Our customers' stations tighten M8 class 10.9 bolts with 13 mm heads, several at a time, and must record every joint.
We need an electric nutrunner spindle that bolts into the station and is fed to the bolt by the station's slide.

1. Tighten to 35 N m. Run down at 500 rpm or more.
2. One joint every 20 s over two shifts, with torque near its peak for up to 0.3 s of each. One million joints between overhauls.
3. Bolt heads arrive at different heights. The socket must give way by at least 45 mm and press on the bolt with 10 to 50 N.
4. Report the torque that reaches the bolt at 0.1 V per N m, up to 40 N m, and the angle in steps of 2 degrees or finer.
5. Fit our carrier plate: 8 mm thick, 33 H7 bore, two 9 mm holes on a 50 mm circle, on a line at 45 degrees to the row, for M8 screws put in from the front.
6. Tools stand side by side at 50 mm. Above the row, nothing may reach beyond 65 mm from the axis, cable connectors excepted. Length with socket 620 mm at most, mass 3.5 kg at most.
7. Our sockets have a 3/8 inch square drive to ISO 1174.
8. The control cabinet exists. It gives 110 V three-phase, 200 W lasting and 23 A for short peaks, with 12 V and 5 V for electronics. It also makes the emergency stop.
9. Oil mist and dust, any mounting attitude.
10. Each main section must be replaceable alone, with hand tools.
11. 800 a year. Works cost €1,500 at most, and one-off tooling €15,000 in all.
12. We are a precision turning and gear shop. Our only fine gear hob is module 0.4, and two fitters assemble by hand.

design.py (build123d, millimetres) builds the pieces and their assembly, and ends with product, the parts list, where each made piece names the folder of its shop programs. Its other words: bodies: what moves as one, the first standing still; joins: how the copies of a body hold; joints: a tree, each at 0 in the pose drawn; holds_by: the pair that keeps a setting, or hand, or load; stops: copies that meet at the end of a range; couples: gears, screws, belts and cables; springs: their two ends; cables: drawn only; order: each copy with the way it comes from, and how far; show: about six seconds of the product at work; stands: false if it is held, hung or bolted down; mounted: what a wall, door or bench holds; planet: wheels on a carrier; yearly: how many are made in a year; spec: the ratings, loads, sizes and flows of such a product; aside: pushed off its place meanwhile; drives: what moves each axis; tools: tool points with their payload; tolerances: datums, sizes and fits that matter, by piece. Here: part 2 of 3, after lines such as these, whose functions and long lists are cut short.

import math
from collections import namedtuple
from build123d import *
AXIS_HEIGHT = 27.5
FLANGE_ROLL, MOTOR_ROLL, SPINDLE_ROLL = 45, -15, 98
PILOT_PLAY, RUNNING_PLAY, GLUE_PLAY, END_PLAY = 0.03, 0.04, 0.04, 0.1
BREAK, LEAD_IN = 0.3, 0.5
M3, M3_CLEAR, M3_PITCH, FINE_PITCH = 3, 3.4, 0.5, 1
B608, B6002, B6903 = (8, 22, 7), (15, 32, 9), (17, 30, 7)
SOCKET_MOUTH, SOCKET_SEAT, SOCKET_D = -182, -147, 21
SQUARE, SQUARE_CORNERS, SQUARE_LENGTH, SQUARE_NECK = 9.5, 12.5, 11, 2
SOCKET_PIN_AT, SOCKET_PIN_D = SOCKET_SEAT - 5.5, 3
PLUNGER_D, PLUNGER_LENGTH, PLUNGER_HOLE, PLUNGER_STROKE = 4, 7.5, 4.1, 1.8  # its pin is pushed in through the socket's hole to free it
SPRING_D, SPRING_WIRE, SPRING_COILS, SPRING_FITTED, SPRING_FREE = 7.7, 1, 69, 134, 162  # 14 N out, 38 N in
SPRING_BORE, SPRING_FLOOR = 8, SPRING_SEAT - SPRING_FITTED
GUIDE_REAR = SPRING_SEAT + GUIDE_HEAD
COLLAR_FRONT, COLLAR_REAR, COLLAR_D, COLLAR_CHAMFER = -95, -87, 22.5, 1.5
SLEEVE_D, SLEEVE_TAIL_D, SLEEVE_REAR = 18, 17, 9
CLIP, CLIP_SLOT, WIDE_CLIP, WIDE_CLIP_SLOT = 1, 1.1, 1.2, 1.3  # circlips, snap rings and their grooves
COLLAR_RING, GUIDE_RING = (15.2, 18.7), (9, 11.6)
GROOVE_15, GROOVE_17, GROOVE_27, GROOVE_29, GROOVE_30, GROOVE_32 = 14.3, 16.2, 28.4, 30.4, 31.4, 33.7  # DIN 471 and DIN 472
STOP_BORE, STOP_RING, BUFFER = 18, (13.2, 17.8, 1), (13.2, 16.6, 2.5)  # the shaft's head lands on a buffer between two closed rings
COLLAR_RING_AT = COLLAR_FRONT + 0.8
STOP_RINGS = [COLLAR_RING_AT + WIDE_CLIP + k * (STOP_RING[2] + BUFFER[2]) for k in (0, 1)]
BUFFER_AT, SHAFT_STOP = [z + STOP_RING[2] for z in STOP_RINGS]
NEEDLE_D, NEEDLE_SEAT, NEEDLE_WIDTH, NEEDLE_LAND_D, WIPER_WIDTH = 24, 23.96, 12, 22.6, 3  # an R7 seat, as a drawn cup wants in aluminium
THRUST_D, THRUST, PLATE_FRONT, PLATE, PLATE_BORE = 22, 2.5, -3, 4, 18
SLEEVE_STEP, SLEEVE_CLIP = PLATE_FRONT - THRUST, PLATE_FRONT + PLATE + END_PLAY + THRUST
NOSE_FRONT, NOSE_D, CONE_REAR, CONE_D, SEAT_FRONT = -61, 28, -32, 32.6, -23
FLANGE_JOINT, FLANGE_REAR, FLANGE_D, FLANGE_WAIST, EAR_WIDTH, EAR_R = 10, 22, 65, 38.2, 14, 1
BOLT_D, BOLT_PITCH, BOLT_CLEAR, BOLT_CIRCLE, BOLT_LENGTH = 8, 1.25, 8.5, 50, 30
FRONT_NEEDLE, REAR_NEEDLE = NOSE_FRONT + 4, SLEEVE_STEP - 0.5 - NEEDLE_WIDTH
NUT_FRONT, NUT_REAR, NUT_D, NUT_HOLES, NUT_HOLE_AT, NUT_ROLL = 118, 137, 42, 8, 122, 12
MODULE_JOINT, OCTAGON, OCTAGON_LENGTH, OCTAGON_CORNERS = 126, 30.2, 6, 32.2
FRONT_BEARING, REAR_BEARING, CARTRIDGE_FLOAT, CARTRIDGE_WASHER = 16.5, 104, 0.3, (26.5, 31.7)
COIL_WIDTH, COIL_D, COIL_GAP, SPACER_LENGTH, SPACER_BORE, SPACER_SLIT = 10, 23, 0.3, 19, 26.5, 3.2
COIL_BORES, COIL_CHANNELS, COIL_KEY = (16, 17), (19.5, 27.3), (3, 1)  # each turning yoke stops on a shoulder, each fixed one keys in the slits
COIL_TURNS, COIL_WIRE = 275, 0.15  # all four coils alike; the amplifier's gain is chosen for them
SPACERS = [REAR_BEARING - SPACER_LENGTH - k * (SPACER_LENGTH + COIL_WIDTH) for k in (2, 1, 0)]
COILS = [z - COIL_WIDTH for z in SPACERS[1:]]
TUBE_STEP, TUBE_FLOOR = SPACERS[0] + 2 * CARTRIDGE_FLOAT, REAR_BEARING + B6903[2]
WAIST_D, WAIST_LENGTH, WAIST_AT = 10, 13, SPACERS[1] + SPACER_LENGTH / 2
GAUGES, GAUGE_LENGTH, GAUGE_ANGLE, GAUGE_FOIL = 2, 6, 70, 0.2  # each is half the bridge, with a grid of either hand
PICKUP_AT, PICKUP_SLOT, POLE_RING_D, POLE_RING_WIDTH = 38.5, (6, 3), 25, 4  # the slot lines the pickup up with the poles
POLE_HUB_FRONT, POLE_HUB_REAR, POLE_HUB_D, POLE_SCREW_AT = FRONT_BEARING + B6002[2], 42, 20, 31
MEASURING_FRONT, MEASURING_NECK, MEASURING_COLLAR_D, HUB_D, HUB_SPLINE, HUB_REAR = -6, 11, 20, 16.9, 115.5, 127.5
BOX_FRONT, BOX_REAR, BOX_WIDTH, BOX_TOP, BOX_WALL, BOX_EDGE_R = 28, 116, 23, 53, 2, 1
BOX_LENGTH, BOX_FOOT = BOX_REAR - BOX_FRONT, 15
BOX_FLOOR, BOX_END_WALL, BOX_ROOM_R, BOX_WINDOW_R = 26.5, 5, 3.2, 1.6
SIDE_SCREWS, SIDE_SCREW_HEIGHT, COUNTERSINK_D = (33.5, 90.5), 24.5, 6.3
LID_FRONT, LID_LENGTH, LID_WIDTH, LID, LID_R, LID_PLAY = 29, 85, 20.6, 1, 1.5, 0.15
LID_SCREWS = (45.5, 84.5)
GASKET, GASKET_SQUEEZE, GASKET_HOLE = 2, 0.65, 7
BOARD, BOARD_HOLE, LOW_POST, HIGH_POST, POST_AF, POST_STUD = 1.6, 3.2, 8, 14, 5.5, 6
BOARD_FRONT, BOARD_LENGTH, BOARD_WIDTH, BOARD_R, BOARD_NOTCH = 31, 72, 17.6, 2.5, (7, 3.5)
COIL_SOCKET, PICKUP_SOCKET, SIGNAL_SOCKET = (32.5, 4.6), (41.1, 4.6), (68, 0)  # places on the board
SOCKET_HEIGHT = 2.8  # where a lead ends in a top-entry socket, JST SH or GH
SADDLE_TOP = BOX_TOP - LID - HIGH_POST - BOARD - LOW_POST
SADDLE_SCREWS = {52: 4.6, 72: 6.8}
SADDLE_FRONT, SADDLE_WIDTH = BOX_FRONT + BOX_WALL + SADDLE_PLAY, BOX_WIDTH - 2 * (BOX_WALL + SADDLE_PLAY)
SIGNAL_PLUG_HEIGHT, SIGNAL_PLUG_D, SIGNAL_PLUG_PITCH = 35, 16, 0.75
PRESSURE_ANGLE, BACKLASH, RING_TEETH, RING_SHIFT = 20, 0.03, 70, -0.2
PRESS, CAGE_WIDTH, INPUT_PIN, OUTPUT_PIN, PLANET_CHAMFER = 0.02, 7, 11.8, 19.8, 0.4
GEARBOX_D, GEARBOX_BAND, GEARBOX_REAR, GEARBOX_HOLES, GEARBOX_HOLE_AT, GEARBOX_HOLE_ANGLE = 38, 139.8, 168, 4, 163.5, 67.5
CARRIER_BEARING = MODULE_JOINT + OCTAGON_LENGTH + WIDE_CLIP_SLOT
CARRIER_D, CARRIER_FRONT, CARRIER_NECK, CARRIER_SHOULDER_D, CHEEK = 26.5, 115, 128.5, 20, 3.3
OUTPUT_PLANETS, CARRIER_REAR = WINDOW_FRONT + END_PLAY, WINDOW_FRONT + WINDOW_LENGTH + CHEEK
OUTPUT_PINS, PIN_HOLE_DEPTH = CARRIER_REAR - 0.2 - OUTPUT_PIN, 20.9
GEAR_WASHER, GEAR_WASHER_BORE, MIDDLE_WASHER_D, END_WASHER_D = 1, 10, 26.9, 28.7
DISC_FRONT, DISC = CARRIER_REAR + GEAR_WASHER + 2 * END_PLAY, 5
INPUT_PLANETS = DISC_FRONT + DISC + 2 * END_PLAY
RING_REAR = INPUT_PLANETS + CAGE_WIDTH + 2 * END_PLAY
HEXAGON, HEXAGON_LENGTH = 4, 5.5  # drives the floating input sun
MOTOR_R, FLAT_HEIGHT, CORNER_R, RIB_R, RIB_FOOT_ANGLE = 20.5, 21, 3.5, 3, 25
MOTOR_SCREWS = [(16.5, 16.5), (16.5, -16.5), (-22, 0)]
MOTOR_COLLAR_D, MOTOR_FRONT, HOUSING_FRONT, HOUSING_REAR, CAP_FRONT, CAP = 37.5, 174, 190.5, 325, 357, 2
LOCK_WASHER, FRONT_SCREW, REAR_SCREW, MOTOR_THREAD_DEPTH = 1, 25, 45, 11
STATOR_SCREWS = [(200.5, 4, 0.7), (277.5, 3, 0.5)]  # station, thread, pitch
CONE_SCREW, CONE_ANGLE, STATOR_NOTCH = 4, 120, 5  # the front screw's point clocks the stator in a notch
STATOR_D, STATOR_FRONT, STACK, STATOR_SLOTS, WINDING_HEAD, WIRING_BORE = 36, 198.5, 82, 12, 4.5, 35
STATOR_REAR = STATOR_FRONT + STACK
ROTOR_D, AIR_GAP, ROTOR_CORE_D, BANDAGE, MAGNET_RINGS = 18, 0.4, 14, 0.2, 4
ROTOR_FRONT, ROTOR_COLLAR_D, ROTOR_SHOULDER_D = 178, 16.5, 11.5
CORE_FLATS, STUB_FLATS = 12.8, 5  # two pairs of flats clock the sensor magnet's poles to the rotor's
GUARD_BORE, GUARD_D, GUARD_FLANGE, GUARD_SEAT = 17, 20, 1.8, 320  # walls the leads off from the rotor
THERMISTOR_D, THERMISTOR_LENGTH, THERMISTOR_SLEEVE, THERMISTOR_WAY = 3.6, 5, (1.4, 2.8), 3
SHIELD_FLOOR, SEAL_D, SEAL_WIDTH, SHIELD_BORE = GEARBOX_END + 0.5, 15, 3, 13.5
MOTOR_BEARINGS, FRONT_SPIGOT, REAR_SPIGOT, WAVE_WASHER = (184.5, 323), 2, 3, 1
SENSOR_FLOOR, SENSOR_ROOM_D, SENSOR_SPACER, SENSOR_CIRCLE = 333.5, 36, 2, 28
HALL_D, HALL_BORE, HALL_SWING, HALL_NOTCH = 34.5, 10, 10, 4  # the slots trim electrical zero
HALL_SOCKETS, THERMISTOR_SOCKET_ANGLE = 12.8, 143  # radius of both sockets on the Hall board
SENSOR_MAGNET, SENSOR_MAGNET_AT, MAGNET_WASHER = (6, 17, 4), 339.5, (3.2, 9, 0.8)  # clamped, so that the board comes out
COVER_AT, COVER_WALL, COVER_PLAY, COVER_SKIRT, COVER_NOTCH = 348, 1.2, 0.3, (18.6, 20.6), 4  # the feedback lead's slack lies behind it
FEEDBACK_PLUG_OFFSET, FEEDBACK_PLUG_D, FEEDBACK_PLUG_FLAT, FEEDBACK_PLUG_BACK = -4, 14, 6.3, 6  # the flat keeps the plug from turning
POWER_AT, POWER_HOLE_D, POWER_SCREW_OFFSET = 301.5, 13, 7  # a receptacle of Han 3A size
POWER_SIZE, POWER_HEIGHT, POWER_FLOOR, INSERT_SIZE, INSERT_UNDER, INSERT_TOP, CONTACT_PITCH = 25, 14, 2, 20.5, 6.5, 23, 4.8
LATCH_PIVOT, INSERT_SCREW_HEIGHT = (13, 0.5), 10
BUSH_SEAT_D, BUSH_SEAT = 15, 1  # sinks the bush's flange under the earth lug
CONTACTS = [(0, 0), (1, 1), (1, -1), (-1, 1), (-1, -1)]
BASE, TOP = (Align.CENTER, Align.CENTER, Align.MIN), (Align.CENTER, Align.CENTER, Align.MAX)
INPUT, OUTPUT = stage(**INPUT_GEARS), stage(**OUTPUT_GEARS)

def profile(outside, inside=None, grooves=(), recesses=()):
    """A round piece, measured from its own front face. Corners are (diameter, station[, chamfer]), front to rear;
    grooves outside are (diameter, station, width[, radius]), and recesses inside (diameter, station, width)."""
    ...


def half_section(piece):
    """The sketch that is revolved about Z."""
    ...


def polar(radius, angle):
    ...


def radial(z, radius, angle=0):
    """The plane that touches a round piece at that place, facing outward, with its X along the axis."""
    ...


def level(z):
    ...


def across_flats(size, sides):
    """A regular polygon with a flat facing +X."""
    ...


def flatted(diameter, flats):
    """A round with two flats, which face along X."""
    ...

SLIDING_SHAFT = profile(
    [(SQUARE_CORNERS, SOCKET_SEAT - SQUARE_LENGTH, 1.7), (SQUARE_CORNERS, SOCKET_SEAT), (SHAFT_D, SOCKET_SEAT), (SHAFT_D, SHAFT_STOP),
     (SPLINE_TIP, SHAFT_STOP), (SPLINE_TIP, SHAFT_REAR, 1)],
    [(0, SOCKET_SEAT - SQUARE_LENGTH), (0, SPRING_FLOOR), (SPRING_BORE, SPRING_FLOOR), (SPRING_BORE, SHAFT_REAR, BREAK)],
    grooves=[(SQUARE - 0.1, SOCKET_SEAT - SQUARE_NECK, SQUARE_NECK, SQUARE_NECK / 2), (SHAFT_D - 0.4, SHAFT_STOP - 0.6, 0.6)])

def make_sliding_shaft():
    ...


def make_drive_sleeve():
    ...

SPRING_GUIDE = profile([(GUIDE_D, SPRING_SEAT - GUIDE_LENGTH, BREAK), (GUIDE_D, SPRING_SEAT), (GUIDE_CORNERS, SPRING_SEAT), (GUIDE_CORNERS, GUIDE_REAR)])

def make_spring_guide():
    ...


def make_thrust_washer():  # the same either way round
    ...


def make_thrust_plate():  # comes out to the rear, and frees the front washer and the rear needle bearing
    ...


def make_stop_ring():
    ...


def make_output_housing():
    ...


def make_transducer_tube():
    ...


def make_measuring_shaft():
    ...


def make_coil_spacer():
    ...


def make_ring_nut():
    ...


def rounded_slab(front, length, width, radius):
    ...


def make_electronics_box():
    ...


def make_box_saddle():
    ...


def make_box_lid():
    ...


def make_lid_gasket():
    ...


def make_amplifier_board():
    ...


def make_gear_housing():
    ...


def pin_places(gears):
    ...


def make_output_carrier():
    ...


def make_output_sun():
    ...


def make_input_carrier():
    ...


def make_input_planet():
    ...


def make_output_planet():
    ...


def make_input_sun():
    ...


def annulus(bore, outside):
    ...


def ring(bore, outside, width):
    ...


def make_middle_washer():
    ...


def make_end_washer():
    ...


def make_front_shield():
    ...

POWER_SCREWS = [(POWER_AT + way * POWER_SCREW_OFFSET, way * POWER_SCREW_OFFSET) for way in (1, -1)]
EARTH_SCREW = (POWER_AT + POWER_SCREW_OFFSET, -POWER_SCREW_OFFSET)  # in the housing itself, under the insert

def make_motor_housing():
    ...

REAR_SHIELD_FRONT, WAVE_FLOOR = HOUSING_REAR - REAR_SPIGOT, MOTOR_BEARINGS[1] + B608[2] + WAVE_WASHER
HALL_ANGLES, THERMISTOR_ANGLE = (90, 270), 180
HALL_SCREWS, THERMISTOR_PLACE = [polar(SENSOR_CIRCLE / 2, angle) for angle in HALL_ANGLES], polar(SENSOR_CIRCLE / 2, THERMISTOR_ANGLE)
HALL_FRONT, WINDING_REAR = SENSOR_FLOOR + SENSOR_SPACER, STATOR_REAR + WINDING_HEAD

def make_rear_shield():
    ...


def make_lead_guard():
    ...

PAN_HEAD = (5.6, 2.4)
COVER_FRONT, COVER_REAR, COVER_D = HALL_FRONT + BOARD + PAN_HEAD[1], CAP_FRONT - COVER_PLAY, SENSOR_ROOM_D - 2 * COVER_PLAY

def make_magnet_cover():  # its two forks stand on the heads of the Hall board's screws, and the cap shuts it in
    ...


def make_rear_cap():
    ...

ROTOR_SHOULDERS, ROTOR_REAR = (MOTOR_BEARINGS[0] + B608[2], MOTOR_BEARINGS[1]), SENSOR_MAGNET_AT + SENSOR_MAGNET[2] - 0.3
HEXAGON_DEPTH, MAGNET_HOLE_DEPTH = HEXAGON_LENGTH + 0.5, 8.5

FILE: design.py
ROTOR_FLATS = [(CORE_FLATS - GLUE_PLAY, ROTOR_SHOULDERS[0] + 2, STATOR_REAR), (STUB_FLATS - GLUE_PLAY, SENSOR_MAGNET_AT, ROTOR_REAR)]
ROTOR_SHAFT = profile(
    [(B608[0], ROTOR_FRONT, LEAD_IN), (B608[0], ROTOR_SHOULDERS[0]), (ROTOR_SHOULDER_D, ROTOR_SHOULDERS[0]), (ROTOR_SHOULDER_D, ROTOR_SHOULDERS[0] + 2),
     (ROTOR_CORE_D - GLUE_PLAY, ROTOR_SHOULDERS[0] + 2, LEAD_IN), (ROTOR_CORE_D - GLUE_PLAY, STATOR_REAR), (ROTOR_COLLAR_D, STATOR_REAR), (ROTOR_COLLAR_D, STATOR_REAR + 4, BREAK),
     (ROTOR_CORE_D, STATOR_REAR + 4), (ROTOR_CORE_D, ROTOR_SHOULDERS[1] - 2, LEAD_IN), (ROTOR_SHOULDER_D, ROTOR_SHOULDERS[1] - 2), (ROTOR_SHOULDER_D, ROTOR_SHOULDERS[1]),
     (B608[0], ROTOR_SHOULDERS[1]), (B608[0], SENSOR_MAGNET_AT, BREAK), (SENSOR_MAGNET[0] - GLUE_PLAY, SENSOR_MAGNET_AT), (SENSOR_MAGNET[0] - GLUE_PLAY, ROTOR_REAR, BREAK)],
    [(HEXAGON, ROTOR_FRONT, LEAD_IN), (HEXAGON, ROTOR_FRONT + HEXAGON_DEPTH + 2), (0, ROTOR_FRONT + HEXAGON_DEPTH + 2), (0, ROTOR_REAR)])


def make_rotor_shaft():
    with BuildPart() as shaft:
        revolve(half_section(ROTOR_SHAFT), Axis.Z)
        extrude(across_flats(HEXAGON, 6), HEXAGON_DEPTH, mode=Mode.SUBTRACT)
        for flats, start, end in ROTOR_FLATS:
            with Locations([radial((start + end) / 2 - ROTOR_FRONT, flats / 2, angle) for angle in (0, 180)]):
                Box(end - start, ROTOR_CORE_D, 1, align=BASE, mode=Mode.SUBTRACT)
        with Locations((0, 0, ROTOR_REAR - ROTOR_FRONT)):
            Hole(M3 / 2, MAGNET_HOLE_DEPTH)
    return shaft.part


def hall_outline():
    with BuildSketch() as outline:
        add(annulus(HALL_BORE, HALL_D))
        for angle in HALL_ANGLES:
            with BuildLine(mode=Mode.PRIVATE):
                swing = CenterArc((0, 0), SENSOR_CIRCLE / 2, angle - HALL_SWING, 2 * HALL_SWING)
            SlotArc(swing, BOARD_HOLE, mode=Mode.SUBTRACT)
        with Locations(polar(HALL_D / 2, THERMISTOR_ANGLE)):
            SlotOverall(HALL_D - SENSOR_CIRCLE + HALL_NOTCH, HALL_NOTCH, mode=Mode.SUBTRACT)
    return outline.sketch


def make_hall_board():
    with BuildPart() as board:
        extrude(hall_outline(), BOARD)
    return board.part


# ---------------------------------------------------------------- Bought parts

def revolved(*args, **words):
    with BuildPart() as part:
        revolve(half_section(profile(*args, **words)), Axis.Z)
    return part.part


def make_socket():
    length, drive = SOCKET_SEAT - SOCKET_MOUTH, SOCKET_PIN_AT - SOCKET_MOUTH
    with BuildPart() as socket:
        add(revolved([(SOCKET_D, 0, 0.7), (SOCKET_D, length, 1)], [(9, 0), (9, length, 1.3)]))
        with Locations((0, 0, drive)):
            Torus(SOCKET_D / 2 + 0.8, 2.2, mode=Mode.SUBTRACT)
        extrude(across_flats(13.2, 6), 12, mode=Mode.SUBTRACT)
        extrude(level(length) * across_flats(SQUARE + 0.1, 4), -SQUARE_LENGTH - 1, mode=Mode.SUBTRACT)
        with Locations(radial(drive, SOCKET_D / 2)):
            Hole(SOCKET_PIN_D / 2 + 0.2)
    return socket.part


def dowel(d, length):
    return revolved([(d, 0, 0.4), (d, length, 0.4)])


def make_plunger_case():
    return revolved([(PLUNGER_D, 0, BREAK), (PLUNGER_D, PLUNGER_LENGTH)], [(0, 0), (0, 0.5), (SOCKET_PIN_D + RUNNING_PLAY, 0.5), (SOCKET_PIN_D + RUNNING_PLAY, PLUNGER_LENGTH)])


SOCKET_PIN_LENGTH = 3 * PLUNGER_STROKE


def bearing_split(size):
    return size[0] + 0.32 * (size[1] - size[0])


def inner_ring(size):
    bore, _, width = size
    return revolved([(bearing_split(size), 0), (bearing_split(size), width)], [(bore, 0, BREAK), (bore, width, BREAK)])


def outer_ring(size):
    """With the balls and the two shields, which lie a little below the faces."""
    bore, outside, width = size
    split, shoulder = bearing_split(size) + 0.1, outside - 0.25 * (outside - bore)
    return revolved([(outside, 0, BREAK), (outside, width, BREAK)],
                    [(shoulder, 0), (shoulder, BREAK), (split, BREAK), (split, width - BREAK), (shoulder, width - BREAK), (shoulder, width)])


def make_needle_bearing():
    return revolved([(NEEDLE_D, 0, LEAD_IN), (NEEDLE_D, NEEDLE_WIDTH, LEAD_IN)],
                    [(SLEEVE_D + 1, 0), (SLEEVE_D + 1, 1), (SLEEVE_D + RUNNING_PLAY, 1), (SLEEVE_D + RUNNING_PLAY, NEEDLE_WIDTH - 1), (SLEEVE_D + 1, NEEDLE_WIDTH - 1), (SLEEVE_D + 1, NEEDLE_WIDTH)])


def lip_seal(shaft, outside, width):
    """Its rubber rim is larger than the bore."""
    return revolved([(outside + 0.15, 0, BREAK), (outside + 0.15, width, BREAK)], [(shaft + 1.5, 0), (shaft, width / 3), (shaft, width / 2), (shaft + 2, width)])


def circlip(groove, width, ear, thickness, outward):
    """DIN 471 (outward 1) or DIN 472 (outward -1), as it sits in its groove; width and ear are the standard's b and a."""
    edge, lug = groove / 2 + outward * width, groove / 2 + outward * 0.53 * ear
    with BuildPart() as clip:
        with BuildSketch():
            add(annulus(*sorted((groove, 2 * edge))))
            eyes = [polar(lug, side * math.degrees((1 + 0.47 * ear) / lug)) for side in (1, -1)]
            with Locations(eyes):
                Circle(0.47 * ear)
                Circle(0.22 * ear, mode=Mode.SUBTRACT)
            with Locations((lug, 0)):
                Rectangle(3 * width, 2.4, mode=Mode.SUBTRACT)
        extrude(amount=thickness)
    return clip.part


def snap_ring(bore, outside, gap, thickness=CLIP):
    with BuildPart() as clip:
        with BuildSketch():
            add(annulus(bore, outside))
            Rectangle(outside, gap, align=(Align.MIN, Align.CENTER), mode=Mode.SUBTRACT)
        extrude(amount=thickness)
    return clip.part


def spiral_ring(groove):
    return snap_ring(groove - 4.8, groove, 5, WIDE_CLIP)


def shank(d, length):
    return [(0.78 * d, -length), (d, -length + 0.11 * d)]


def cap_screw(d, length, head, key):
    with BuildPart() as screw:
        add(revolved([*shank(d, length), (d, 0), (head, 0), (head, d, d / 10)]).moved(Location((0, 0, -length))))
        extrude(level(d) * across_flats(key, 6), -0.55 * d, mode=Mode.SUBTRACT)
    return screw.part


def cross_recess():
    with BuildSketch() as cross:
        with PolarLocations(0, 2, angular_range=180):
            Rectangle(3.2, 0.7)
    return cross.sketch


def pan_screw(length):
    with BuildPart() as screw:
        add(revolved([*shank(M3, length), (M3, 0), (PAN_HEAD[0], 0), PAN_HEAD]).moved(Location((0, 0, -length))))
        fillet(screw.edges().sort_by(Axis.Z)[-1], 1.3)
        extrude(level(PAN_HEAD[1]) * cross_recess(), -1.4, mode=Mode.SUBTRACT)
    return screw.part


SIDE_SCREW_LENGTH = 8


def make_side_screw():
    with BuildPart() as screw:
        add(revolved([*shank(M3, SIDE_SCREW_LENGTH), (M3, (M3 - COUNTERSINK_D) / 2), (COUNTERSINK_D - 0.3, -0.15), (COUNTERSINK_D - 0.3, 0)])
            .moved(Location((0, 0, -SIDE_SCREW_LENGTH))))
        extrude(cross_recess(), -1.2, mode=Mode.SUBTRACT)
    return screw.part


def set_screw(d):
    with BuildPart() as screw:
        add(revolved([*shank(d, 3), (d, 0)]).moved(Location((0, 0, -3))))
        extrude(across_flats(d / 2, 6), -1.2, mode=Mode.SUBTRACT)
    return screw.part


CONE_SLOPE = math.tan(math.radians(CONE_ANGLE / 2))
CONE_APEX = CONE_SCREW + 0.1


def make_cone_screw():
    d = STATOR_SCREWS[0][1]
    with BuildPart() as screw:
        add(revolved([(2 * (CONE_APEX - CONE_SCREW) * CONE_SLOPE, -CONE_SCREW), (d, d / 2 / CONE_SLOPE - CONE_APEX), (d, 0)]).moved(Location((0, 0, -CONE_SCREW))))
        extrude(across_flats(d / 2, 6), -1.5, mode=Mode.SUBTRACT)
    return screw.part


def post(length):
    with BuildPart() as part:
        extrude(across_flats(POST_AF, 6), length)
        Cylinder(M3 / 2, POST_STUD, align=TOP)
        with Locations((0, 0, length)):
            Hole(M3 / 2, POST_STUD)
    return part.part


def turning_yoke(bore):
    """A ferrite channel that opens outward."""
    return revolved([(COIL_D, 0), (COIL_D, COIL_WIDTH)], [(bore, 0), (bore, COIL_WIDTH)], grooves=[(COIL_CHANNELS[0], 2, COIL_WIDTH - 4)])


def make_fixed_yoke():
    """It opens inward, and has a key on each face."""
    bore, outside = COIL_D + 2 * COIL_GAP, B6903[1] - RUNNING_PLAY
    with BuildPart() as yoke:
        add(revolved([(outside, 0), (outside, COIL_WIDTH)], [(bore, 0), (bore, COIL_WIDTH)], recesses=[(COIL_CHANNELS[1], 2, COIL_WIDTH - 4)]))
        with Locations([((SPACER_BORE + outside) / 4, 0, z) for z in (-COIL_KEY[1], COIL_WIDTH)]):
            Box(1.4, *COIL_KEY, align=BASE)
    return yoke.part


def make_strain_gauge():
    with BuildPart() as gauge:
        with BuildSketch(Plane.XZ):
            with Locations(((WAIST_D + GLUE_PLAY) / 2, 0)):
                Rectangle(GAUGE_FOIL, GAUGE_LENGTH, align=(Align.MIN, Align.CENTER))
        revolve(axis=Axis.Z, revolution_arc=GAUGE_ANGLE)
    return gauge.part


def make_pole_ring():
    front, rear, bore = PICKUP_AT - POLE_RING_WIDTH / 2, PICKUP_AT + POLE_RING_WIDTH / 2, B6002[0] + RUNNING_PLAY
    with BuildPart() as poles:
        add(revolved([(POLE_HUB_D, POLE_HUB_FRONT), (POLE_HUB_D, front), (POLE_RING_D, front), (POLE_RING_D, rear), (POLE_HUB_D, rear), (POLE_HUB_D, POLE_HUB_REAR)],
                     [(bore, POLE_HUB_FRONT, BREAK), (bore, POLE_HUB_REAR, 0.15)]))
        with Locations(radial(POLE_SCREW_AT - POLE_HUB_FRONT, POLE_HUB_D / 2)):
            Hole(M3 / 2, POLE_HUB_D / 2)
    return poles.part


PICKUP_FACE = POLE_RING_D / 2 + 0.4


def make_angle_pickup():
    with BuildPart() as pickup:
        for z, length, wider in ((0, SADDLE_TOP - PICKUP_FACE, -0.1), (SADDLE_TOP - PICKUP_FACE, 1, 1.4)):
            with BuildSketch(level(z)):
                SlotOverall(*[size + wider for size in PICKUP_SLOT])
            extrude(amount=length)
        chamfer(pickup.edges().group_by(Axis.Z)[0], BREAK)
    return pickup.part


PLUG_BACK = 8


def round_plug(outside, rings):
    """A panel plug with z = 0 on the panel's outer face; rings of pins are (radius, count)."""
    d, mouth = outside[-1][:2]
    with BuildPart() as plug:
        add(revolved(outside).moved(Location((0, 0, outside[0][1]))))
        with Locations((0, 0, mouth)):
            Hole(d / 2 - 0.9, 6)
        with Locations((0, 0, mouth - 6)):
            for radius, count in rings:
                with PolarLocations(radius, count):
                    Cylinder(0.5, 4.5, align=BASE)
    return plug.part


def make_signal_plug():
    return round_plug([(12, -PLUG_BACK), (12, -BOX_END_WALL), (SIGNAL_PLUG_D, -BOX_END_WALL, BREAK), (SIGNAL_PLUG_D, 6.5, BREAK), (15, 6.5), (15, 8.5, BREAK), (14, 8.5), (14, 13, BREAK)], [(1.7, 4), (4.2, 10)])


def make_feedback_plug():
    with BuildPart() as plug:
        add(round_plug([(11, -FEEDBACK_PLUG_BACK), (11, -CAP - 2), (17, -CAP - 2), (17, -CAP), (FEEDBACK_PLUG_D, -CAP), (FEEDBACK_PLUG_D, 6, BREAK), (12.5, 6), (12.5, 12.5, BREAK)], [(0, 1), (3, 7)]))
        with Locations((FEEDBACK_PLUG_FLAT, 0, -CAP)):
            Box(2, 8, 10, align=(Align.MIN, Align.CENTER, Align.MIN), mode=Mode.SUBTRACT)
    return plug.part


PLUG_NUT = 2.8


def plug_nut(thread, flats):
    with BuildPart() as nut:
        extrude(across_flats(flats, 6), PLUG_NUT)
        add(revolved([(1.16 * flats, 0), (1.16 * flats, PLUG_NUT - 0.8), (flats, PLUG_NUT)], [(thread, 0), (thread, PLUG_NUT)]), mode=Mode.INTERSECT)
    return nut.part


def stator_slots():
    with BuildSketch() as slots:
        with PolarLocations(0, STATOR_SLOTS, 180 / STATOR_SLOTS):
            Polygon((10.4, -1.4), (14.6, -2.5), (14.6, 2.5), (10.4, 1.4), align=None)
    return slots.sketch


def make_stator():
    with BuildPart() as stack:
        extrude(annulus(ROTOR_D + 2 * AIR_GAP, STATOR_D - GLUE_PLAY), STACK)
        extrude(stator_slots(), STACK, mode=Mode.SUBTRACT)
        with BuildSketch(), Locations((FLAT_HEIGHT - CONE_APEX, 0)):
            Polygon((0, 0), (2, -2 * CONE_SLOPE), (2, 2 * CONE_SLOPE), align=None)
        extrude(amount=STATOR_NOTCH, mode=Mode.SUBTRACT)
    return stack.part


def make_stator_winding():
    with BuildPart() as winding:
        extrude(stator_slots(), STACK)
        for z in (-WINDING_HEAD, STACK):
            extrude(level(z) * annulus(ROTOR_D + 2.2, STATOR_D - 4), WINDING_HEAD)
        fillet(winding.edges().group_by(Axis.Z)[0] + winding.edges().group_by(Axis.Z)[-1], 2)
    return winding.part


def make_rotor_magnets():
    length = STACK / MAGNET_RINGS
    with BuildPart() as magnets:
        add(revolved([(ROTOR_D - 2 * BANDAGE, 0), (ROTOR_D - 2 * BANDAGE, STACK)], grooves=[(ROTOR_D - 1.4, k * length - 0.15, 0.3) for k in range(1, MAGNET_RINGS)]))
        extrude(flatted(ROTOR_CORE_D, CORE_FLATS), STACK, mode=Mode.SUBTRACT)
    return magnets.part


def make_sensor_magnet():
    bore, outside, width = SENSOR_MAGNET
    with BuildPart() as magnet:
        Cylinder(outside / 2, width, align=BASE)
        extrude(flatted(bore, STUB_FLATS), width, mode=Mode.SUBTRACT)
    return magnet.part


LUG, LUG_ARM, LUG_HEIGHT, LUG_TURN = 0.8, 5.4, 5, 135


def make_earth_lug():
    """Its barrel is bent down, into the bush."""
    with BuildPart() as lug:
        extrude(annulus(BOARD_HOLE, 6), LUG)
        with Locations((0, LUG_ARM - 1.5, 0)):
            Box(2.4, 3, LUG, align=BASE)
        with Locations((0, LUG_ARM, LUG)):
            Cylinder(1.4, LUG_HEIGHT, align=TOP)
    return lug.part


# The power plug lies with X along the spindle and z = 0 on the motor's flat.
def square_slab(size, radius):
    return rounded_slab(-size / 2, size, size, radius)


LATCH_INSIDE, LATCH_SHEET = POWER_SIZE / 2 + 0.4, 1.2
LATCH_STUD = Plane((LATCH_PIVOT[1], 0, LATCH_PIVOT[0] - 2), z_dir=(0, 1, 0))


def base_seal_outline(room=0):
    with BuildSketch() as seal:
        add(square_slab(POWER_SIZE - 1.6 + 2 * room, 2.2 + room))
        add(square_slab(POWER_SIZE - 3.6 - 2 * room, 1.2 - room), mode=Mode.SUBTRACT)
    return seal.sketch


def make_base_seal():
    with BuildPart() as seal:
        extrude(base_seal_outline(), 1)
    return seal.part


def make_power_housing():
    with BuildPart() as housing:
        extrude(square_slab(POWER_SIZE, 3), POWER_HEIGHT)
        with Locations(LATCH_STUD):
            Cylinder(1.5, POWER_SIZE + 7)
            Cylinder(2.8, POWER_SIZE + 0.6)
            with Locations([(0, 0, way * (POWER_SIZE / 2 + 3.8)) for way in (1, -1)]):
                Cylinder(2.8, 1.2)
        extrude(level(POWER_FLOOR) * square_slab(INSERT_SIZE - 0.4, 2.5), POWER_HEIGHT, mode=Mode.SUBTRACT)
        extrude(level(INSERT_UNDER) * square_slab(INSERT_SIZE + 0.1, 2.5), POWER_HEIGHT, mode=Mode.SUBTRACT)
        extrude(base_seal_outline(0.15), 0.8, mode=Mode.SUBTRACT)
        Hole(POWER_HOLE_D / 2 + 1)
        with BuildSketch():
            SlotCenterPoint((0, 0), (EARTH_SCREW[0] - POWER_AT, -EARTH_SCREW[1]), 6.4)
            with Locations(Rot(0, 0, 45)):
                Rectangle(POWER_SIZE, POWER_SIZE, align=(Align.MAX, Align.CENTER), mode=Mode.SUBTRACT)
        extrude(amount=POWER_FLOOR, mode=Mode.SUBTRACT)
        with Locations([(z - POWER_AT, -v) for z, v in POWER_SCREWS]):
            Hole(M3_CLEAR / 2)
        with Locations(Plane((-POWER_SIZE / 2, 0, INSERT_SCREW_HEIGHT), z_dir=(-1, 0, 0))):
            Hole(M3_CLEAR / 2, 4)
    return housing.part


def make_power_seal():
    with BuildPart() as seal:
        extrude(square_slab(POWER_SIZE - 1.5, 3), 2.5)
        extrude(square_slab(INSERT_SIZE, 2.5), 2.5, mode=Mode.SUBTRACT)
    return seal.part


def make_power_latch():
    outside = LATCH_INSIDE + LATCH_SHEET
    with BuildPart() as latch:
        # Two cheeks, each with the sprung hook that takes the cable hood's peg
        for side in (1, -1):
            with BuildSketch(Plane.XZ.offset(side * LATCH_INSIDE)) as cheek:
                Polygon((-5, 7), (12, 7), (20, 11), (20, 21), (13, 22), (9, 24), (2, 21), (-5, 15), align=None)
                fillet(cheek.vertices().filter_by(lambda v: v.X < 19), 3)
            extrude(amount=LATCH_SHEET, dir=(0, -side, 0))
            with BuildSketch(Plane.XZ.offset(side * outside)):
                with Locations((4, 12.5)):
                    SlotOverall(17, 7, rotation=15)
            extrude(amount=1.4, dir=(0, -side, 0))
            with Locations(Plane((8.5, -side * (outside + 1.4), 13.7), z_dir=(0, -side, 0))):
                Cylinder(1.8, 0.9, align=BASE)
        with Locations(LATCH_STUD):
            Hole(1.55)
        # The bridge, and its thumb tab
        with BuildSketch(Plane.XZ) as bridge:
            Polygon((15.5, 20), (19, 20), (20, 8.8), (23.5, 8.8), (23.5, 10), (21.1, 10), (20.1, 21.2), (15.5, 21.2), align=None)
            fillet(bridge.vertices().filter_by(lambda v: abs(v.X - 20.05) < 0.1), 1.5)
        extrude(amount=outside, both=True)
        with BuildSketch(level(8.8)) as tab:
            with Locations((23, 0)):
                Rectangle(1, 2 * outside)
            with Locations((23, 0)):
                SlotOverall(20, 13.5)
            with Locations((22.5, 0)):
                Rectangle(20, 40, align=(Align.MAX, Align.CENTER), mode=Mode.SUBTRACT)
            fillet(tab.vertices().filter_by(lambda v: abs(v.X - 23.5) < 0.01 and abs(v.Y) < 8), 2.4)
        extrude(amount=LATCH_SHEET)
    return latch.part


INSERT_FLOOR, BUSH_DEPTH = 13.5, 4.7


def make_power_insert():
    with BuildPart() as insert:
        extrude(level(INSERT_UNDER) * square_slab(INSERT_SIZE, 2.5), INSERT_TOP - INSERT_UNDER)
        with Locations([radial(INSERT_TOP, INSERT_SIZE / 2, k * 90) for k in range(4)]):
            Box(12, 10, 1.4, mode=Mode.SUBTRACT)
        extrude(level(INSERT_FLOOR) * square_slab(INSERT_SIZE - 4, 2.5), INSERT_TOP, mode=Mode.SUBTRACT)
        with Locations((2 - INSERT_SIZE / 2, 0, INSERT_FLOOR)):
            Box(2.2, 4, INSERT_TOP - INSERT_FLOOR - 1, align=(Align.MIN, Align.CENTER, Align.MIN))
        with Locations([(x * CONTACT_PITCH, y * CONTACT_PITCH, INSERT_FLOOR) for x, y in ((0, 1), (0, -1), (1, 0))]):
            Cylinder(2, 3.5, align=BASE)
            Cylinder(1.4, 3.5, align=BASE, mode=Mode.SUBTRACT)
        with Locations([(x * CONTACT_PITCH, y * CONTACT_PITCH, INSERT_UNDER) for x, y in CONTACTS]):
            add(make_power_contact(), mode=Mode.SUBTRACT)
        with Locations(Plane((-INSERT_SIZE / 2, 0, INSERT_SCREW_HEIGHT), z_dir=(-1, 0, 0))):
            Hole(M3 / 2, 5)
    return insert.part


def make_power_contact():
    return revolved([(2.5, INSERT_UNDER), (2.5, INSERT_FLOOR), (1.6, INSERT_FLOOR), (1.6, INSERT_TOP - 1.5, 0.4)], grooves=[(1.7, INSERT_FLOOR - 2.5, 1.5)])


def make_power_bush():
    d, barb = POWER_HOLE_D, 0.8 - BUSH_DEPTH
    with BuildPart() as bush:
        add(revolved([(d - 0.4, -BUSH_DEPTH), (d + 0.7, barb), (d - 0.05, barb), (d - 0.05, 0), (d + 1.6, 0), (d + 1.6, 0.8)], [(d - 1, -BUSH_DEPTH), (d - 1, 0.8, BREAK)]))
        with PolarLocations(0, 2, 45, 180):
            Box(d + 2, 1, BUSH_DEPTH - 0.5, align=BASE, mode=Mode.SUBTRACT)
    return bush.part

# ---------------------------------------------------------------- Places

def axial(z, roll=0, u=0, v=0):
    """On or beside the axis at a station, with Z pointing to the rear."""
    return Plane((z, 0, AXIS_HEIGHT), x_dir=(0, 1, 0), z_dir=(1, 0, 0)).location * Rot(0, 0, roll) * Pos(u, v, 0)


def forward(z, roll=0, u=0, v=0):
    return axial(z, roll, u, v) * Rot(180, 0, 0)


def outward(z, u, roll=0, v=0):
    """With X along the spindle and Z pointing away from its axis."""
    return axial(z, roll, 0, v) * radial(0, u).location


def point(z, u=0, v=0, roll=0):
    return [round(c, 3) for c in axial(z, roll, u, v).position]


def way(z, u=0, v=0, roll=0):
    return [round(a - b, 4) for a, b in zip(point(z, u, v, roll), point(0))]


def turning(z):
    return axial(z, SPINDLE_ROLL)


def sun_roll(gears, carrier_roll):
    """Where a sun stands that meshes with the planets of a carrier at that roll."""
    return (carrier_roll * gears.ratio + gears.planet % 2 * 180 / gears.sun) % 360


def orbiting(z, gears, roll):
    """A planet's place, turned into mesh with the ring."""
    return axial(z, roll, gears.orbit) * Rot(0, 0, (180 - roll * RING_TEETH) / gears.planet)


def in_motor(z, u=0, v=0):
    return axial(z, MOTOR_ROLL, u, v)


def on_flat(z, height=0, v=0):
    return outward(z, FLAT_HEIGHT + height, MOTOR_ROLL, v)


CARRIER_ROLL = sun_roll(OUTPUT, SPINDLE_ROLL)
ROTOR_ROLL = sun_roll(INPUT, CARRIER_ROLL)
OUTPUT_ROLLS, INPUT_ROLLS = [SPINDLE_ROLL + angle for angle in OUTPUT.angles], [CARRIER_ROLL + angle for angle in INPUT.angles]
BOARD_UNDER = SADDLE_TOP + LOW_POST
INPUT_PINS = INPUT_PLANETS + CAGE_WIDTH - INPUT_PIN
THERMISTOR_REAR = WINDING_REAR + THERMISTOR_LENGTH

if __name__ == "__main__":
    input_planet, output_planet = make_input_planet(), make_output_planet()
    input_cage, output_cage = [ring(gears.pin + RUNNING_PLAY, gears.raceway, CAGE_WIDTH) for gears in (INPUT, OUTPUT)]
    clip_17, inner_6903, outer_6903, inner_608, outer_608 = circlip(GROOVE_17, 2.3, 3.8, CLIP, 1), inner_ring(B6903), outer_ring(B6903), inner_ring(B608), outer_ring(B608)
    turning_coil, fixed_coil = ring(COIL_CHANNELS[0], COIL_D - 0.4, COIL_WIDTH - 4), ring(COIL_D + 2 * COIL_GAP + 0.4, COIL_CHANNELS[1], COIL_WIDTH - 4)
    short_screw, lock_washer = pan_screw(6), ring(3.1, 5.6, LOCK_WASHER)
    assembly = Compound(children=[
        axial(NOSE_FRONT, FLANGE_ROLL) * make_output_housing(),  # Output housing-1
        axial(NOSE_FRONT + 0.5) * lip_seal(SLEEVE_D, NEEDLE_D, WIPER_WIDTH),  # Nose wiper-1
        *[axial(z) * make_needle_bearing() for z in (FRONT_NEEDLE, REAR_NEEDLE)],  # Needle bearing
        turning(COLLAR_FRONT) * make_drive_sleeve(),  # Drive sleeve-1
        *[axial(z) * make_thrust_washer() for z in (SLEEVE_STEP, SLEEVE_CLIP - THRUST)],  # Thrust washer
        axial(PLATE_FRONT) * make_thrust_plate(),  # Thrust plate-1
        axial(PLATE_FRONT + PLATE) * spiral_ring(GROOVE_27),  # Plate ring-1
        *[turning(z) * clip_17 for z in (SLEEVE_CLIP, CARRIER_BEARING - CLIP, TUBE_FLOOR)],  # Circlip 17
        turning(COLLAR_RING_AT) * snap_ring(*COLLAR_RING, 4, WIDE_CLIP),  # Collar ring-1
        *[axial(z) * make_stop_ring() for z in STOP_RINGS],  # Stop ring
        axial(BUFFER_AT) * ring(*BUFFER),  # Stop buffer-1
        turning(SLIDING_SHAFT.origin) * make_sliding_shaft(),  # Sliding shaft-1
        axial(SPRING_FLOOR) * ring(SPRING_D - 2 * SPRING_WIRE, SPRING_D, SPRING_FITTED),  # Travel spring-1
        turning(SPRING_GUIDE.origin) * make_spring_guide(),  # Spring guide-1
        turning(GUIDE_REAR) * snap_ring(*GUIDE_RING, 2.4),  # Guide ring-1
        turning(SOCKET_MOUTH) * make_socket(),  # Socket-1
        outward(SOCKET_PIN_AT, SQUARE / 2 - PLUNGER_LENGTH, SPINDLE_ROLL) * make_plunger_case(),  # Plunger case-1
        outward(SOCKET_PIN_AT, SQUARE / 2 + PLUNGER_STROKE - SOCKET_PIN_LENGTH, SPINDLE_ROLL) * dowel(SOCKET_PIN_D, SOCKET_PIN_LENGTH),  # Socket pin-1
        *[forward(0, FLANGE_ROLL, side * BOLT_CIRCLE / 2) * cap_screw(BOLT_D, BOLT_LENGTH, 13, 6) for side in (1, -1)],  # Flange screw

        axial(FLANGE_JOINT) * make_transducer_tube(),  # Transducer tube-1
        turning(MEASURING_FRONT) * make_measuring_shaft(),  # Measuring shaft-1
        axial(FRONT_BEARING) * inner_ring(B6002),  # Bearing 6002 inner-1
        axial(FRONT_BEARING) * outer_ring(B6002),  # Bearing 6002 outer-1
        *[axial(z) * inner_6903 for z in (REAR_BEARING, CARRIER_BEARING)],  # Bearing 6903 inner
        *[axial(z) * outer_6903 for z in (REAR_BEARING, CARRIER_BEARING)],  # Bearing 6903 outer
        turning(FRONT_BEARING - CLIP) * circlip(GROOVE_15, 2.2, 3.6, CLIP, 1),  # Circlip 15-1
        axial(FRONT_BEARING - CARTRIDGE_FLOAT - WIDE_CLIP) * circlip(GROOVE_32, 3.2, 5.4, WIDE_CLIP, -1),  # Circlip 32-1
        axial(POLE_HUB_FRONT) * ring(*CARTRIDGE_WASHER, SPACERS[0] - POLE_HUB_FRONT),  # Cartridge washer-1
        turning(POLE_HUB_FRONT) * make_pole_ring(),  # Encoder pole ring-1
        outward(POLE_SCREW_AT, GROOVE_15 / 2 + 3, SPINDLE_ROLL) * set_screw(M3),  # Pole ring screw-1
        outward(PICKUP_AT, PICKUP_FACE) * make_angle_pickup(),  # Encoder pickup-1
        *[axial(WAIST_AT, SPINDLE_ROLL + k * 360 / GAUGES) * make_strain_gauge() for k in range(GAUGES)],  # Strain gauge
        axial(COILS[0]) * turning_yoke(COIL_BORES[0]),  # Front turning yoke-1
        axial(COILS[0] + 2) * turning_coil,  # Front turning coil-1
        axial(COILS[1]) * turning_yoke(COIL_BORES[1]),  # Turning yoke-1
        axial(COILS[1] + 2) * turning_coil,  # Turning coil-1
        *[axial(z) * make_fixed_yoke() for z in COILS],  # Fixed yoke
        *[axial(z + 2) * fixed_coil for z in COILS],  # Fixed coil
        *[axial(z) * make_coil_spacer() for z in SPACERS],  # Coil spacer
        axial(NUT_FRONT, NUT_ROLL) * make_ring_nut(),  # Ring nut-1
        outward(SADDLE_FRONT, BOX_FOOT) * make_box_saddle(),  # Box saddle-1
        *[outward(z, SADDLE_TOP - depth) * cap_screw(M3, 8, 5.5, 2.5) for z, depth in SADDLE_SCREWS.items()],  # Saddle screw
        outward(BOX_FRONT, BOX_FOOT) * make_electronics_box(),  # Electronics box-1
        *[outward(z, BOX_WIDTH / 2, side * 90, -side * SIDE_SCREW_HEIGHT) * make_side_screw() for side in (1, -1) for z in SIDE_SCREWS],  # Side screw
        *[outward(z, SADDLE_TOP) * post(LOW_POST) for z in LID_SCREWS],  # Low standoff
        outward(BOARD_FRONT, BOARD_UNDER) * make_amplifier_board(),  # Amplifier board-1
        *[outward(z, BOARD_UNDER + BOARD) * post(HIGH_POST) for z in LID_SCREWS],  # High standoff
        outward(LID_FRONT, BOX_TOP - LID - GASKET) * make_lid_gasket(),  # Lid gasket-1
        outward(LID_FRONT, BOX_TOP - LID) * make_box_lid(),  # Box lid-1
        *[outward(z, BOX_TOP) * short_screw for z in LID_SCREWS],  # Lid screw
        axial(BOX_REAR, 0, SIGNAL_PLUG_HEIGHT) * make_signal_plug(),  # Signal plug-1
        axial(BOX_REAR, 0, SIGNAL_PLUG_HEIGHT) * plug_nut(SIGNAL_PLUG_D, 19),  # Signal plug nut-1

        axial(MODULE_JOINT) * make_gear_housing(),  # Gear housing-1
        axial(CARRIER_BEARING - WIDE_CLIP) * spiral_ring(GROOVE_30),  # Bearing ring-1
        turning(CARRIER_FRONT) * make_output_carrier(),  # Output carrier-1
        *[orbiting(OUTPUT_PINS, OUTPUT, roll) * dowel(OUTPUT.pin, OUTPUT_PIN) for roll in OUTPUT_ROLLS],  # Output pin
        *[orbiting(OUTPUT_PLANETS, OUTPUT, roll) * output_planet for roll in OUTPUT_ROLLS],  # Output planet
        *[orbiting(z, OUTPUT, roll) * output_cage for z in (OUTPUT_PLANETS, OUTPUT_PLANETS + CAGE_WIDTH) for roll in OUTPUT_ROLLS],  # Output cage
        *[orbiting(INPUT_PLANETS, INPUT, roll) * input_cage for roll in INPUT_ROLLS],  # Needle cage
        axial(CARRIER_REAR + END_PLAY) * make_middle_washer(),  # Middle washer-1
        axial(OUTPUT_PLANETS, CARRIER_ROLL) * make_output_sun(),  # Output sun-1
        axial(DISC_FRONT, CARRIER_ROLL) * make_input_carrier(),  # Input carrier-1
        *[orbiting(INPUT_PINS, INPUT, roll) * dowel(INPUT.pin, INPUT_PIN) for roll in INPUT_ROLLS],  # Input pin
        *[orbiting(INPUT_PLANETS, INPUT, roll) * input_planet for roll in INPUT_ROLLS],  # Input planet
        axial(RING_REAR) * make_end_washer(),  # End washer-1
        axial(RING_REAR + GEAR_WASHER) * spiral_ring(GROOVE_29),  # End ring-1
        axial(INPUT_PLANETS, ROTOR_ROLL) * make_input_sun(),  # Input sun-1

        in_motor(GEARBOX_REAR) * make_front_shield(),  # Front shield-1
        axial(SHIELD_FLOOR) * lip_seal(B608[0], SEAL_D, SEAL_WIDTH),  # Motor seal-1
        in_motor(HOUSING_FRONT) * make_motor_housing(),  # Motor housing-1
        in_motor(STATOR_FRONT) * make_stator(),  # Stator-1
        in_motor(STATOR_FRONT) * make_stator_winding(),  # Stator winding-1
        in_motor(WINDING_REAR, *THERMISTOR_PLACE) * dowel(THERMISTOR_D, THERMISTOR_LENGTH),  # Thermistor-1
        in_motor(THERMISTOR_REAR, *THERMISTOR_PLACE) * ring(*THERMISTOR_SLEEVE, SENSOR_FLOOR - THERMISTOR_REAR),  # Thermistor sleeve-1
        in_motor(WINDING_REAR) * make_lead_guard(),  # Lead guard-1
        on_flat(STATOR_SCREWS[0][0]) * make_cone_screw(),  # Front stator screw-1
        on_flat(STATOR_SCREWS[1][0]) * set_screw(STATOR_SCREWS[1][1]),  # Rear stator screw-1
        axial(ROTOR_FRONT, ROTOR_ROLL) * make_rotor_shaft(),  # Rotor shaft-1
        axial(STATOR_FRONT, ROTOR_ROLL) * make_rotor_magnets(),  # Rotor magnets-1
        axial(STATOR_FRONT) * ring(ROTOR_D - 2 * BANDAGE, ROTOR_D, STACK),  # Rotor bandage-1
        *[axial(z) * inner_608 for z in MOTOR_BEARINGS],  # Bearing 608 inner
        *[axial(z) * outer_608 for z in MOTOR_BEARINGS],  # Bearing 608 outer
        axial(WAVE_FLOOR - WAVE_WASHER) * ring(15.8, 21.7, WAVE_WASHER),  # Wave washer-1
        in_motor(REAR_SHIELD_FRONT) * make_rear_shield(),  # Rear shield-1
        on_flat(EARTH_SCREW[0], 0, EARTH_SCREW[1]) * Rot(0, 0, LUG_TURN) * make_earth_lug(),  # Earth lug-1
        on_flat(EARTH_SCREW[0], LUG + LOCK_WASHER, EARTH_SCREW[1]) * short_screw,  # Earth screw-1
        *[in_motor(SENSOR_FLOOR, *place) * ring(BOARD_HOLE, 6, SENSOR_SPACER) for place in HALL_SCREWS],  # Hall spacer
        in_motor(HALL_FRONT) * make_hall_board(),  # Hall board-1
        *[in_motor(HALL_FRONT + BOARD, *place) * pan_screw(10) for place in HALL_SCREWS],  # Hall screw
        axial(SENSOR_MAGNET_AT, ROTOR_ROLL) * make_sensor_magnet(),  # Sensor magnet-1
        axial(SENSOR_MAGNET_AT + SENSOR_MAGNET[2]) * ring(*MAGNET_WASHER),  # Magnet washer-1
        axial(SENSOR_MAGNET_AT + SENSOR_MAGNET[2] + MAGNET_WASHER[2]) * short_screw,  # Magnet screw-1
        in_motor(COVER_FRONT) * make_magnet_cover(),  # Magnet cover-1
        in_motor(CAP_FRONT) * make_rear_cap(),  # Rear cap-1
        in_motor(CAP_FRONT + CAP, FEEDBACK_PLUG_OFFSET) * make_feedback_plug(),  # Feedback plug-1
        in_motor(CAP_FRONT + CAP, FEEDBACK_PLUG_OFFSET) * plug_nut(FEEDBACK_PLUG_D, 17),  # Feedback plug nut-1
        *[in_motor(z, *place) * lock_washer for z in (MOTOR_FRONT - LOCK_WASHER, CAP_FRONT + CAP) for place in MOTOR_SCREWS],  # Lock washer
        on_flat(EARTH_SCREW[0], LUG, EARTH_SCREW[1]) * lock_washer,  # Lock washer-7
        *[forward(MOTOR_FRONT - LOCK_WASHER, MOTOR_ROLL, *place) * cap_screw(M3, FRONT_SCREW, 5.5, 2.5) for place in MOTOR_SCREWS],  # Front motor screw
        *[in_motor(CAP_FRONT + CAP + LOCK_WASHER, *place) * cap_screw(M3, REAR_SCREW, 5.5, 2.5) for place in MOTOR_SCREWS],  # Rear motor screw
        on_flat(POWER_AT) * make_power_housing(),  # Power housing-1
        on_flat(POWER_AT, -0.2) * make_base_seal(),  # Base seal-1
        on_flat(POWER_AT) * make_power_latch(),  # Power latch-1
        on_flat(POWER_AT, POWER_HEIGHT) * make_power_seal(),  # Power seal-1
        *[on_flat(z, POWER_FLOOR, v) * short_screw for z, v in POWER_SCREWS],  # Power screw
        on_flat(POWER_AT, -BUSH_SEAT - BUSH_DEPTH) * make_power_bush(),  # Power bush-1
        on_flat(POWER_AT) * make_power_insert(),  # Power insert-1
        *[on_flat(POWER_AT + x * CONTACT_PITCH, INSERT_UNDER, y * CONTACT_PITCH) * make_power_contact() for x, y in CONTACTS],  # Power contact
        forward(POWER_AT - POWER_SIZE / 2, MOTOR_ROLL, FLAT_HEIGHT + INSERT_SCREW_HEIGHT) * short_screw,  # Insert screw-1
    ])

# ---------------------------------------------------------------- The product

FRONT, REAR, OUT_OF_BOX, OUT_OF_FLAT = [-1, 0, 0], [1, 0, 0], way(0, 1), way(0, 1, 0, MOTOR_ROLL)
BLACK_STEEL, BLACK_ALLOY, NICKEL = "blackened steel", "#1b1d1f aluminium", "#c9c3ae nickel"
ALLOY, CASE_STEEL, TOUGH_STEEL = "aluminium 6061-T6", "case-hardening steel 16MnCr5", "alloy steel 42CrMo4"


def copies(name, *numbers):
    return [f"{name}-{n}" for n in numbers]


def made(name, material, finish, *threads, **words):
    return {name: {"folder": name.lower().replace(" ", "_"), "material": material, "finish": finish, **({"threads": list(threads)} if threads else {}), **words}}


def bought(name, sold_as, finish="steel", material="steel", **words):
    return {name: {"bought": sold_as, "finish": finish, "material": material, **words}}


def thread(male, d, pitch, start, end):
    ends = [z if isinstance(z, list) else [0, 0, z] for z in (start, end)]
    return {"male": male, "d": d, "pitch": pitch, "from": ends[0], "to": ends[1]}


def put(names, side=None, travel=40):
    return {"put": [names] if isinstance(names, str) else names, **({"from": side, "travel": travel} if side else {})}


def group(name, *steps):
    return {"group": name, "steps": list(steps)}


def bearing(size, number):
    return [f"Bearing {size} inner-{number}", f"Bearing {size} outer-{number}"]


def lead(d, colour, *route, roll=0, body="frame"):
    """A wire through points (station, u, v), each with the way that it runs there."""
    return {"d": d, "finish": f"{colour} plastic", "through": [[body, point(*place, roll), way(*heading, roll)] for place, heading in route]}


AFT, FORE, UP, DOWN = (1, 0, 0), (-1, 0, 0), (0, 1, 0), (0, -1, 0)


def circling(z, radius, angle, along, across=0):
    """A place about the axis, and a way there: along the axis and round it."""
    return (z, *polar(radius, angle)), (along, *polar(across, angle + 90))


def power_lead(colour, x, y, *slack):
    """0.75 mm2 PTFE wire from a contact and through the bush. Its slack, 30 mm or more for crimping, lies in a loop round the lead guard."""
    along, across = x * CONTACT_PITCH, y * CONTACT_PITCH
    return lead(1.6, colour, ((POWER_AT + along, FLAT_HEIGHT + INSERT_UNDER, across), (-0.3 * x, -1, -0.3 * y)),
                ((POWER_AT + 0.55 * along, WIRING_BORE / 2, 0.55 * across), DOWN), *slack, roll=MOTOR_ROLL)


LOOP_AT, LOOP_R, INNER_LAY, OUTER_LAY = GUARD_SEAT - 8, 5.5, GUARD_D / 2 + 1.6, WIRING_BORE / 2 - 1.6


def side_loop(side):
    return [circling(POWER_AT - 2.5, 12.6, side * 55, 0, side), circling(POWER_AT + 3.5, 13, side * 82, 1), circling(LOOP_AT, 13, side * 82, 1),
            circling(LOOP_AT + LOOP_R, 13, side * 106, 0, side), circling(LOOP_AT, 13, side * 130, -1), circling(WINDING_REAR, 13, side * 130, -1)]


def middle_loop():
    return [circling(POWER_AT + 6, INNER_LAY, 0, 1), circling(LOOP_AT, INNER_LAY, 0, 1), circling(LOOP_AT + LOOP_R, INNER_LAY, -27, 0, -1),
            circling(LOOP_AT, INNER_LAY, -54, -1), circling(POWER_AT - 2.5, OUTER_LAY, -54, -1), circling(WINDING_REAR, 13, -54, -1)]


def earth_loop():
    """Out over the middle loop, and back up the bush into the lug's barrel."""
    inward = LUG_ARM / math.sqrt(2)
    barrel = (EARTH_SCREW[0] - inward, FLAT_HEIGHT + LUG - LUG_HEIGHT, EARTH_SCREW[1] + inward)
    return [circling(POWER_AT + 8.5, 12.8, 20, 1, 0.2), circling(LOOP_AT + 2, 13.6, 22, 1), circling(LOOP_AT + 6.8, 15, 0, 0, -1),
            circling(LOOP_AT + 2, 13.4, -22, -1), circling(POWER_AT + 8.5, 12.6, -20, -1, 0.2), (barrel, UP)]


def feedback_lead():
    """Long enough to be plugged with the cap off; through the cover's notch, and round behind it."""
    behind, back = COVER_AT + COVER_WALL + 1.2, CAP_FRONT + CAP - FEEDBACK_PLUG_BACK
    return lead(0.9, "grey", circling(HALL_FRONT + BOARD + SOCKET_HEIGHT, HALL_SOCKETS, 0, 1), circling(behind, HALL_SOCKETS, 0, 1),
                *[circling(back + 1, 14.5, angle, 0, 1) for angle in (20, 90, 160, 230)], circling(back - 1.5, 13.5, 300, -0.2, 1),
                ((behind - 0.4, 7, 0), (0, -1, 0.4)), ((behind - 0.4, 2.5, 0.5), DOWN), ((back, FEEDBACK_PLUG_OFFSET + 3, 0.5), AFT), roll=MOTOR_ROLL)


def into_socket(z, socket):
    """Up through the amplifier board's notch, and over into a socket."""
    top, v, (x, y) = BOARD_UNDER + BOARD + SOCKET_HEIGHT, BOARD_WIDTH / 2 - 1.4, socket
    return [((z, top, v), UP), (((z + BOARD_FRONT + x) / 2, top + (v + y) / 2, (v - y) / 2), (BOARD_FRONT + x - z, 0, -y - v)), ((BOARD_FRONT + x, top, -y), DOWN)]


def coil_lead(colour, side):
    """A twisted pair from a fixed coil. It goes in folded in the spacer's slit, and is lifted out through the slots of tube and saddle."""
    face, z, under = WAIST_AT + side * SPACER_LENGTH / 2, WAIST_AT - 1 + 1.2 * side, SPACER_BORE / 2 - 0.7
    return lead(0.8, colour, ((face, under, 0), (-side, 0, 0)), ((z + 4 * side, under, 0), (-side, 0, 0)), ((z, under + 4, 0), UP), ((z, SADDLE_TOP, 1.2), (0, 1, 0.4)),
                *into_socket(z, (COIL_SOCKET[0] + 1.5 * side, COIL_SOCKET[1])))


def gauge_leads(k):
    """The end of one half bridge goes to the start of the other and to the front coil, its middle to the rear coil."""
    roll, r, half = SPINDLE_ROLL + k * 360 / GAUGES, WAIST_D / 2 + 0.4, 360 / GAUGES
    link = [circling(WAIST_AT, r, angle, 0, 1) for angle in (GAUGE_ANGLE - 5, (GAUGE_ANGLE + half) / 2, half + 5)]
    to_coils = [[((WAIST_AT + side * 2.5, *polar(r, angle)), (side, *polar(0.4, angle))), ((WAIST_AT + side * WAIST_LENGTH / 2, *polar(9.1, angle)), (side, *polar(0.5, angle))),
                 circling(WAIST_AT + side * SPACER_LENGTH / 2, 9.8, angle, side)] for side, angle in ((-1, GAUGE_ANGLE - 5), (1, GAUGE_ANGLE / 2))]
    return [lead(0.3, "#b5651d", *route, roll=roll, body="spindle") for route in (link, *to_coils)]


def thermistor_lead():
    top, start, end = HALL_FRONT + BOARD + SOCKET_HEIGHT, THERMISTOR_PLACE, polar(HALL_SOCKETS, THERMISTOR_SOCKET_ANGLE)
    crest = (top + math.dist(start, end) / 2, (start[0] + end[0]) / 2, (start[1] + end[1]) / 2)
    return lead(1, "blue", ((THERMISTOR_REAR, *start), AFT), ((top, *start), AFT), (crest, (0, end[0] - start[0], end[1] - start[1])), ((top, *end), FORE), roll=MOTOR_ROLL)


def seats(piece, face, *rounds, lengths=(), others=()):
    """Seats and pilots as (diameter, station, band), from the face that the piece seats on and the first of them; lengths are faces that are held to it."""
    skin = lambda d, z: [0, d / 2, z - piece.origin]
    return {"general": "ISO 2768-mK", "datums": [skin(*face), skin(*rounds[0][:2])],
            "features": [*[{"at": skin(d, z), "size": band, "ra": 0.8} for d, z, band in rounds], *[{"at": skin(*at), "place": 0.05} for at in lengths], *others]}


def octagon_flats(size, z):
    return [{"at": [*[round(c, 3) for c in polar(size / 2, 45 * k)], z], "place": 0.02} for k in range(8)]


def pin_holes(gears, z):
    return [{"at": [round(x, 3), round(y, 3), z], "d": gears.pin - PRESS, "size": "H7", "position": 0.02} for x, y in pin_places(gears)]


def hinge(name, on, moves, at):
    return {"name": name, "type": "hinge", "on": on, "moves": moves, "at": at, "axis": REAR}


K6 = [0, 0.011]
INPUTS, OUTPUTS = [range(1, len(gears.angles) + 1) for gears in (INPUT, OUTPUT)]
STATOR_UNIT = "frameless brushless motor stator 36 x 82 with an index notch, 110 V 200 W, 0.21 N m rated, 1.4 N m peak, 15000 rpm"
ROTOR_UNIT = "frameless brushless motor rotor 18 x 82, four NdFeB rings with two flats in the bore, under a glass-fibre bandage"
COIL_WINDING = f"{COIL_TURNS} turns of {COIL_WIRE} mm"
FRONT_TURNING_UNIT, TURNING_UNIT = [f"rotary transformer 1:1, inner half {bore} x 23 x 10, {COIL_WINDING}" for bore in COIL_BORES]
FIXED_UNIT = f"rotary transformer 1:1, keyed outer half 23.6 x 30 x 10, {COIL_WINDING}"
PLUNGER_UNIT = "spring plunger 4 x 7.5 with a 3 mm pin, for square drives"
THERMISTOR_UNIT = "NTC thermistor 10 kilohm, winding temperature sensor with reinforced insulation, 4 kV, over head and sleeved leads"
POWER_UNIT, INSERT_UNIT = "receptacle housing of Han 3A size, screwed down from inside, with locking latch and seals", "Han 7D pin insert with crimp contacts, 250 V 10 A"

product = {
    "name": "Electric nutrunner spindle, 35 N m",
    "yearly": 800,
    "pieces": {
        **made("Output housing", ALLOY, "aluminium"),
        **made("Thrust plate", "steel C45", "steel"),
        **made("Thrust washer", "phosphor bronze", "bronze"),
        **made("Drive sleeve", CASE_STEEL, "#5c4a33 steel"),
        **made("Sliding shaft", CASE_STEEL, "#3a382f steel"),
        **made("Travel spring", "spring steel", "steel"),
        **made("Spring guide", "free-cutting steel 11SMnPb30", BLACK_STEEL),
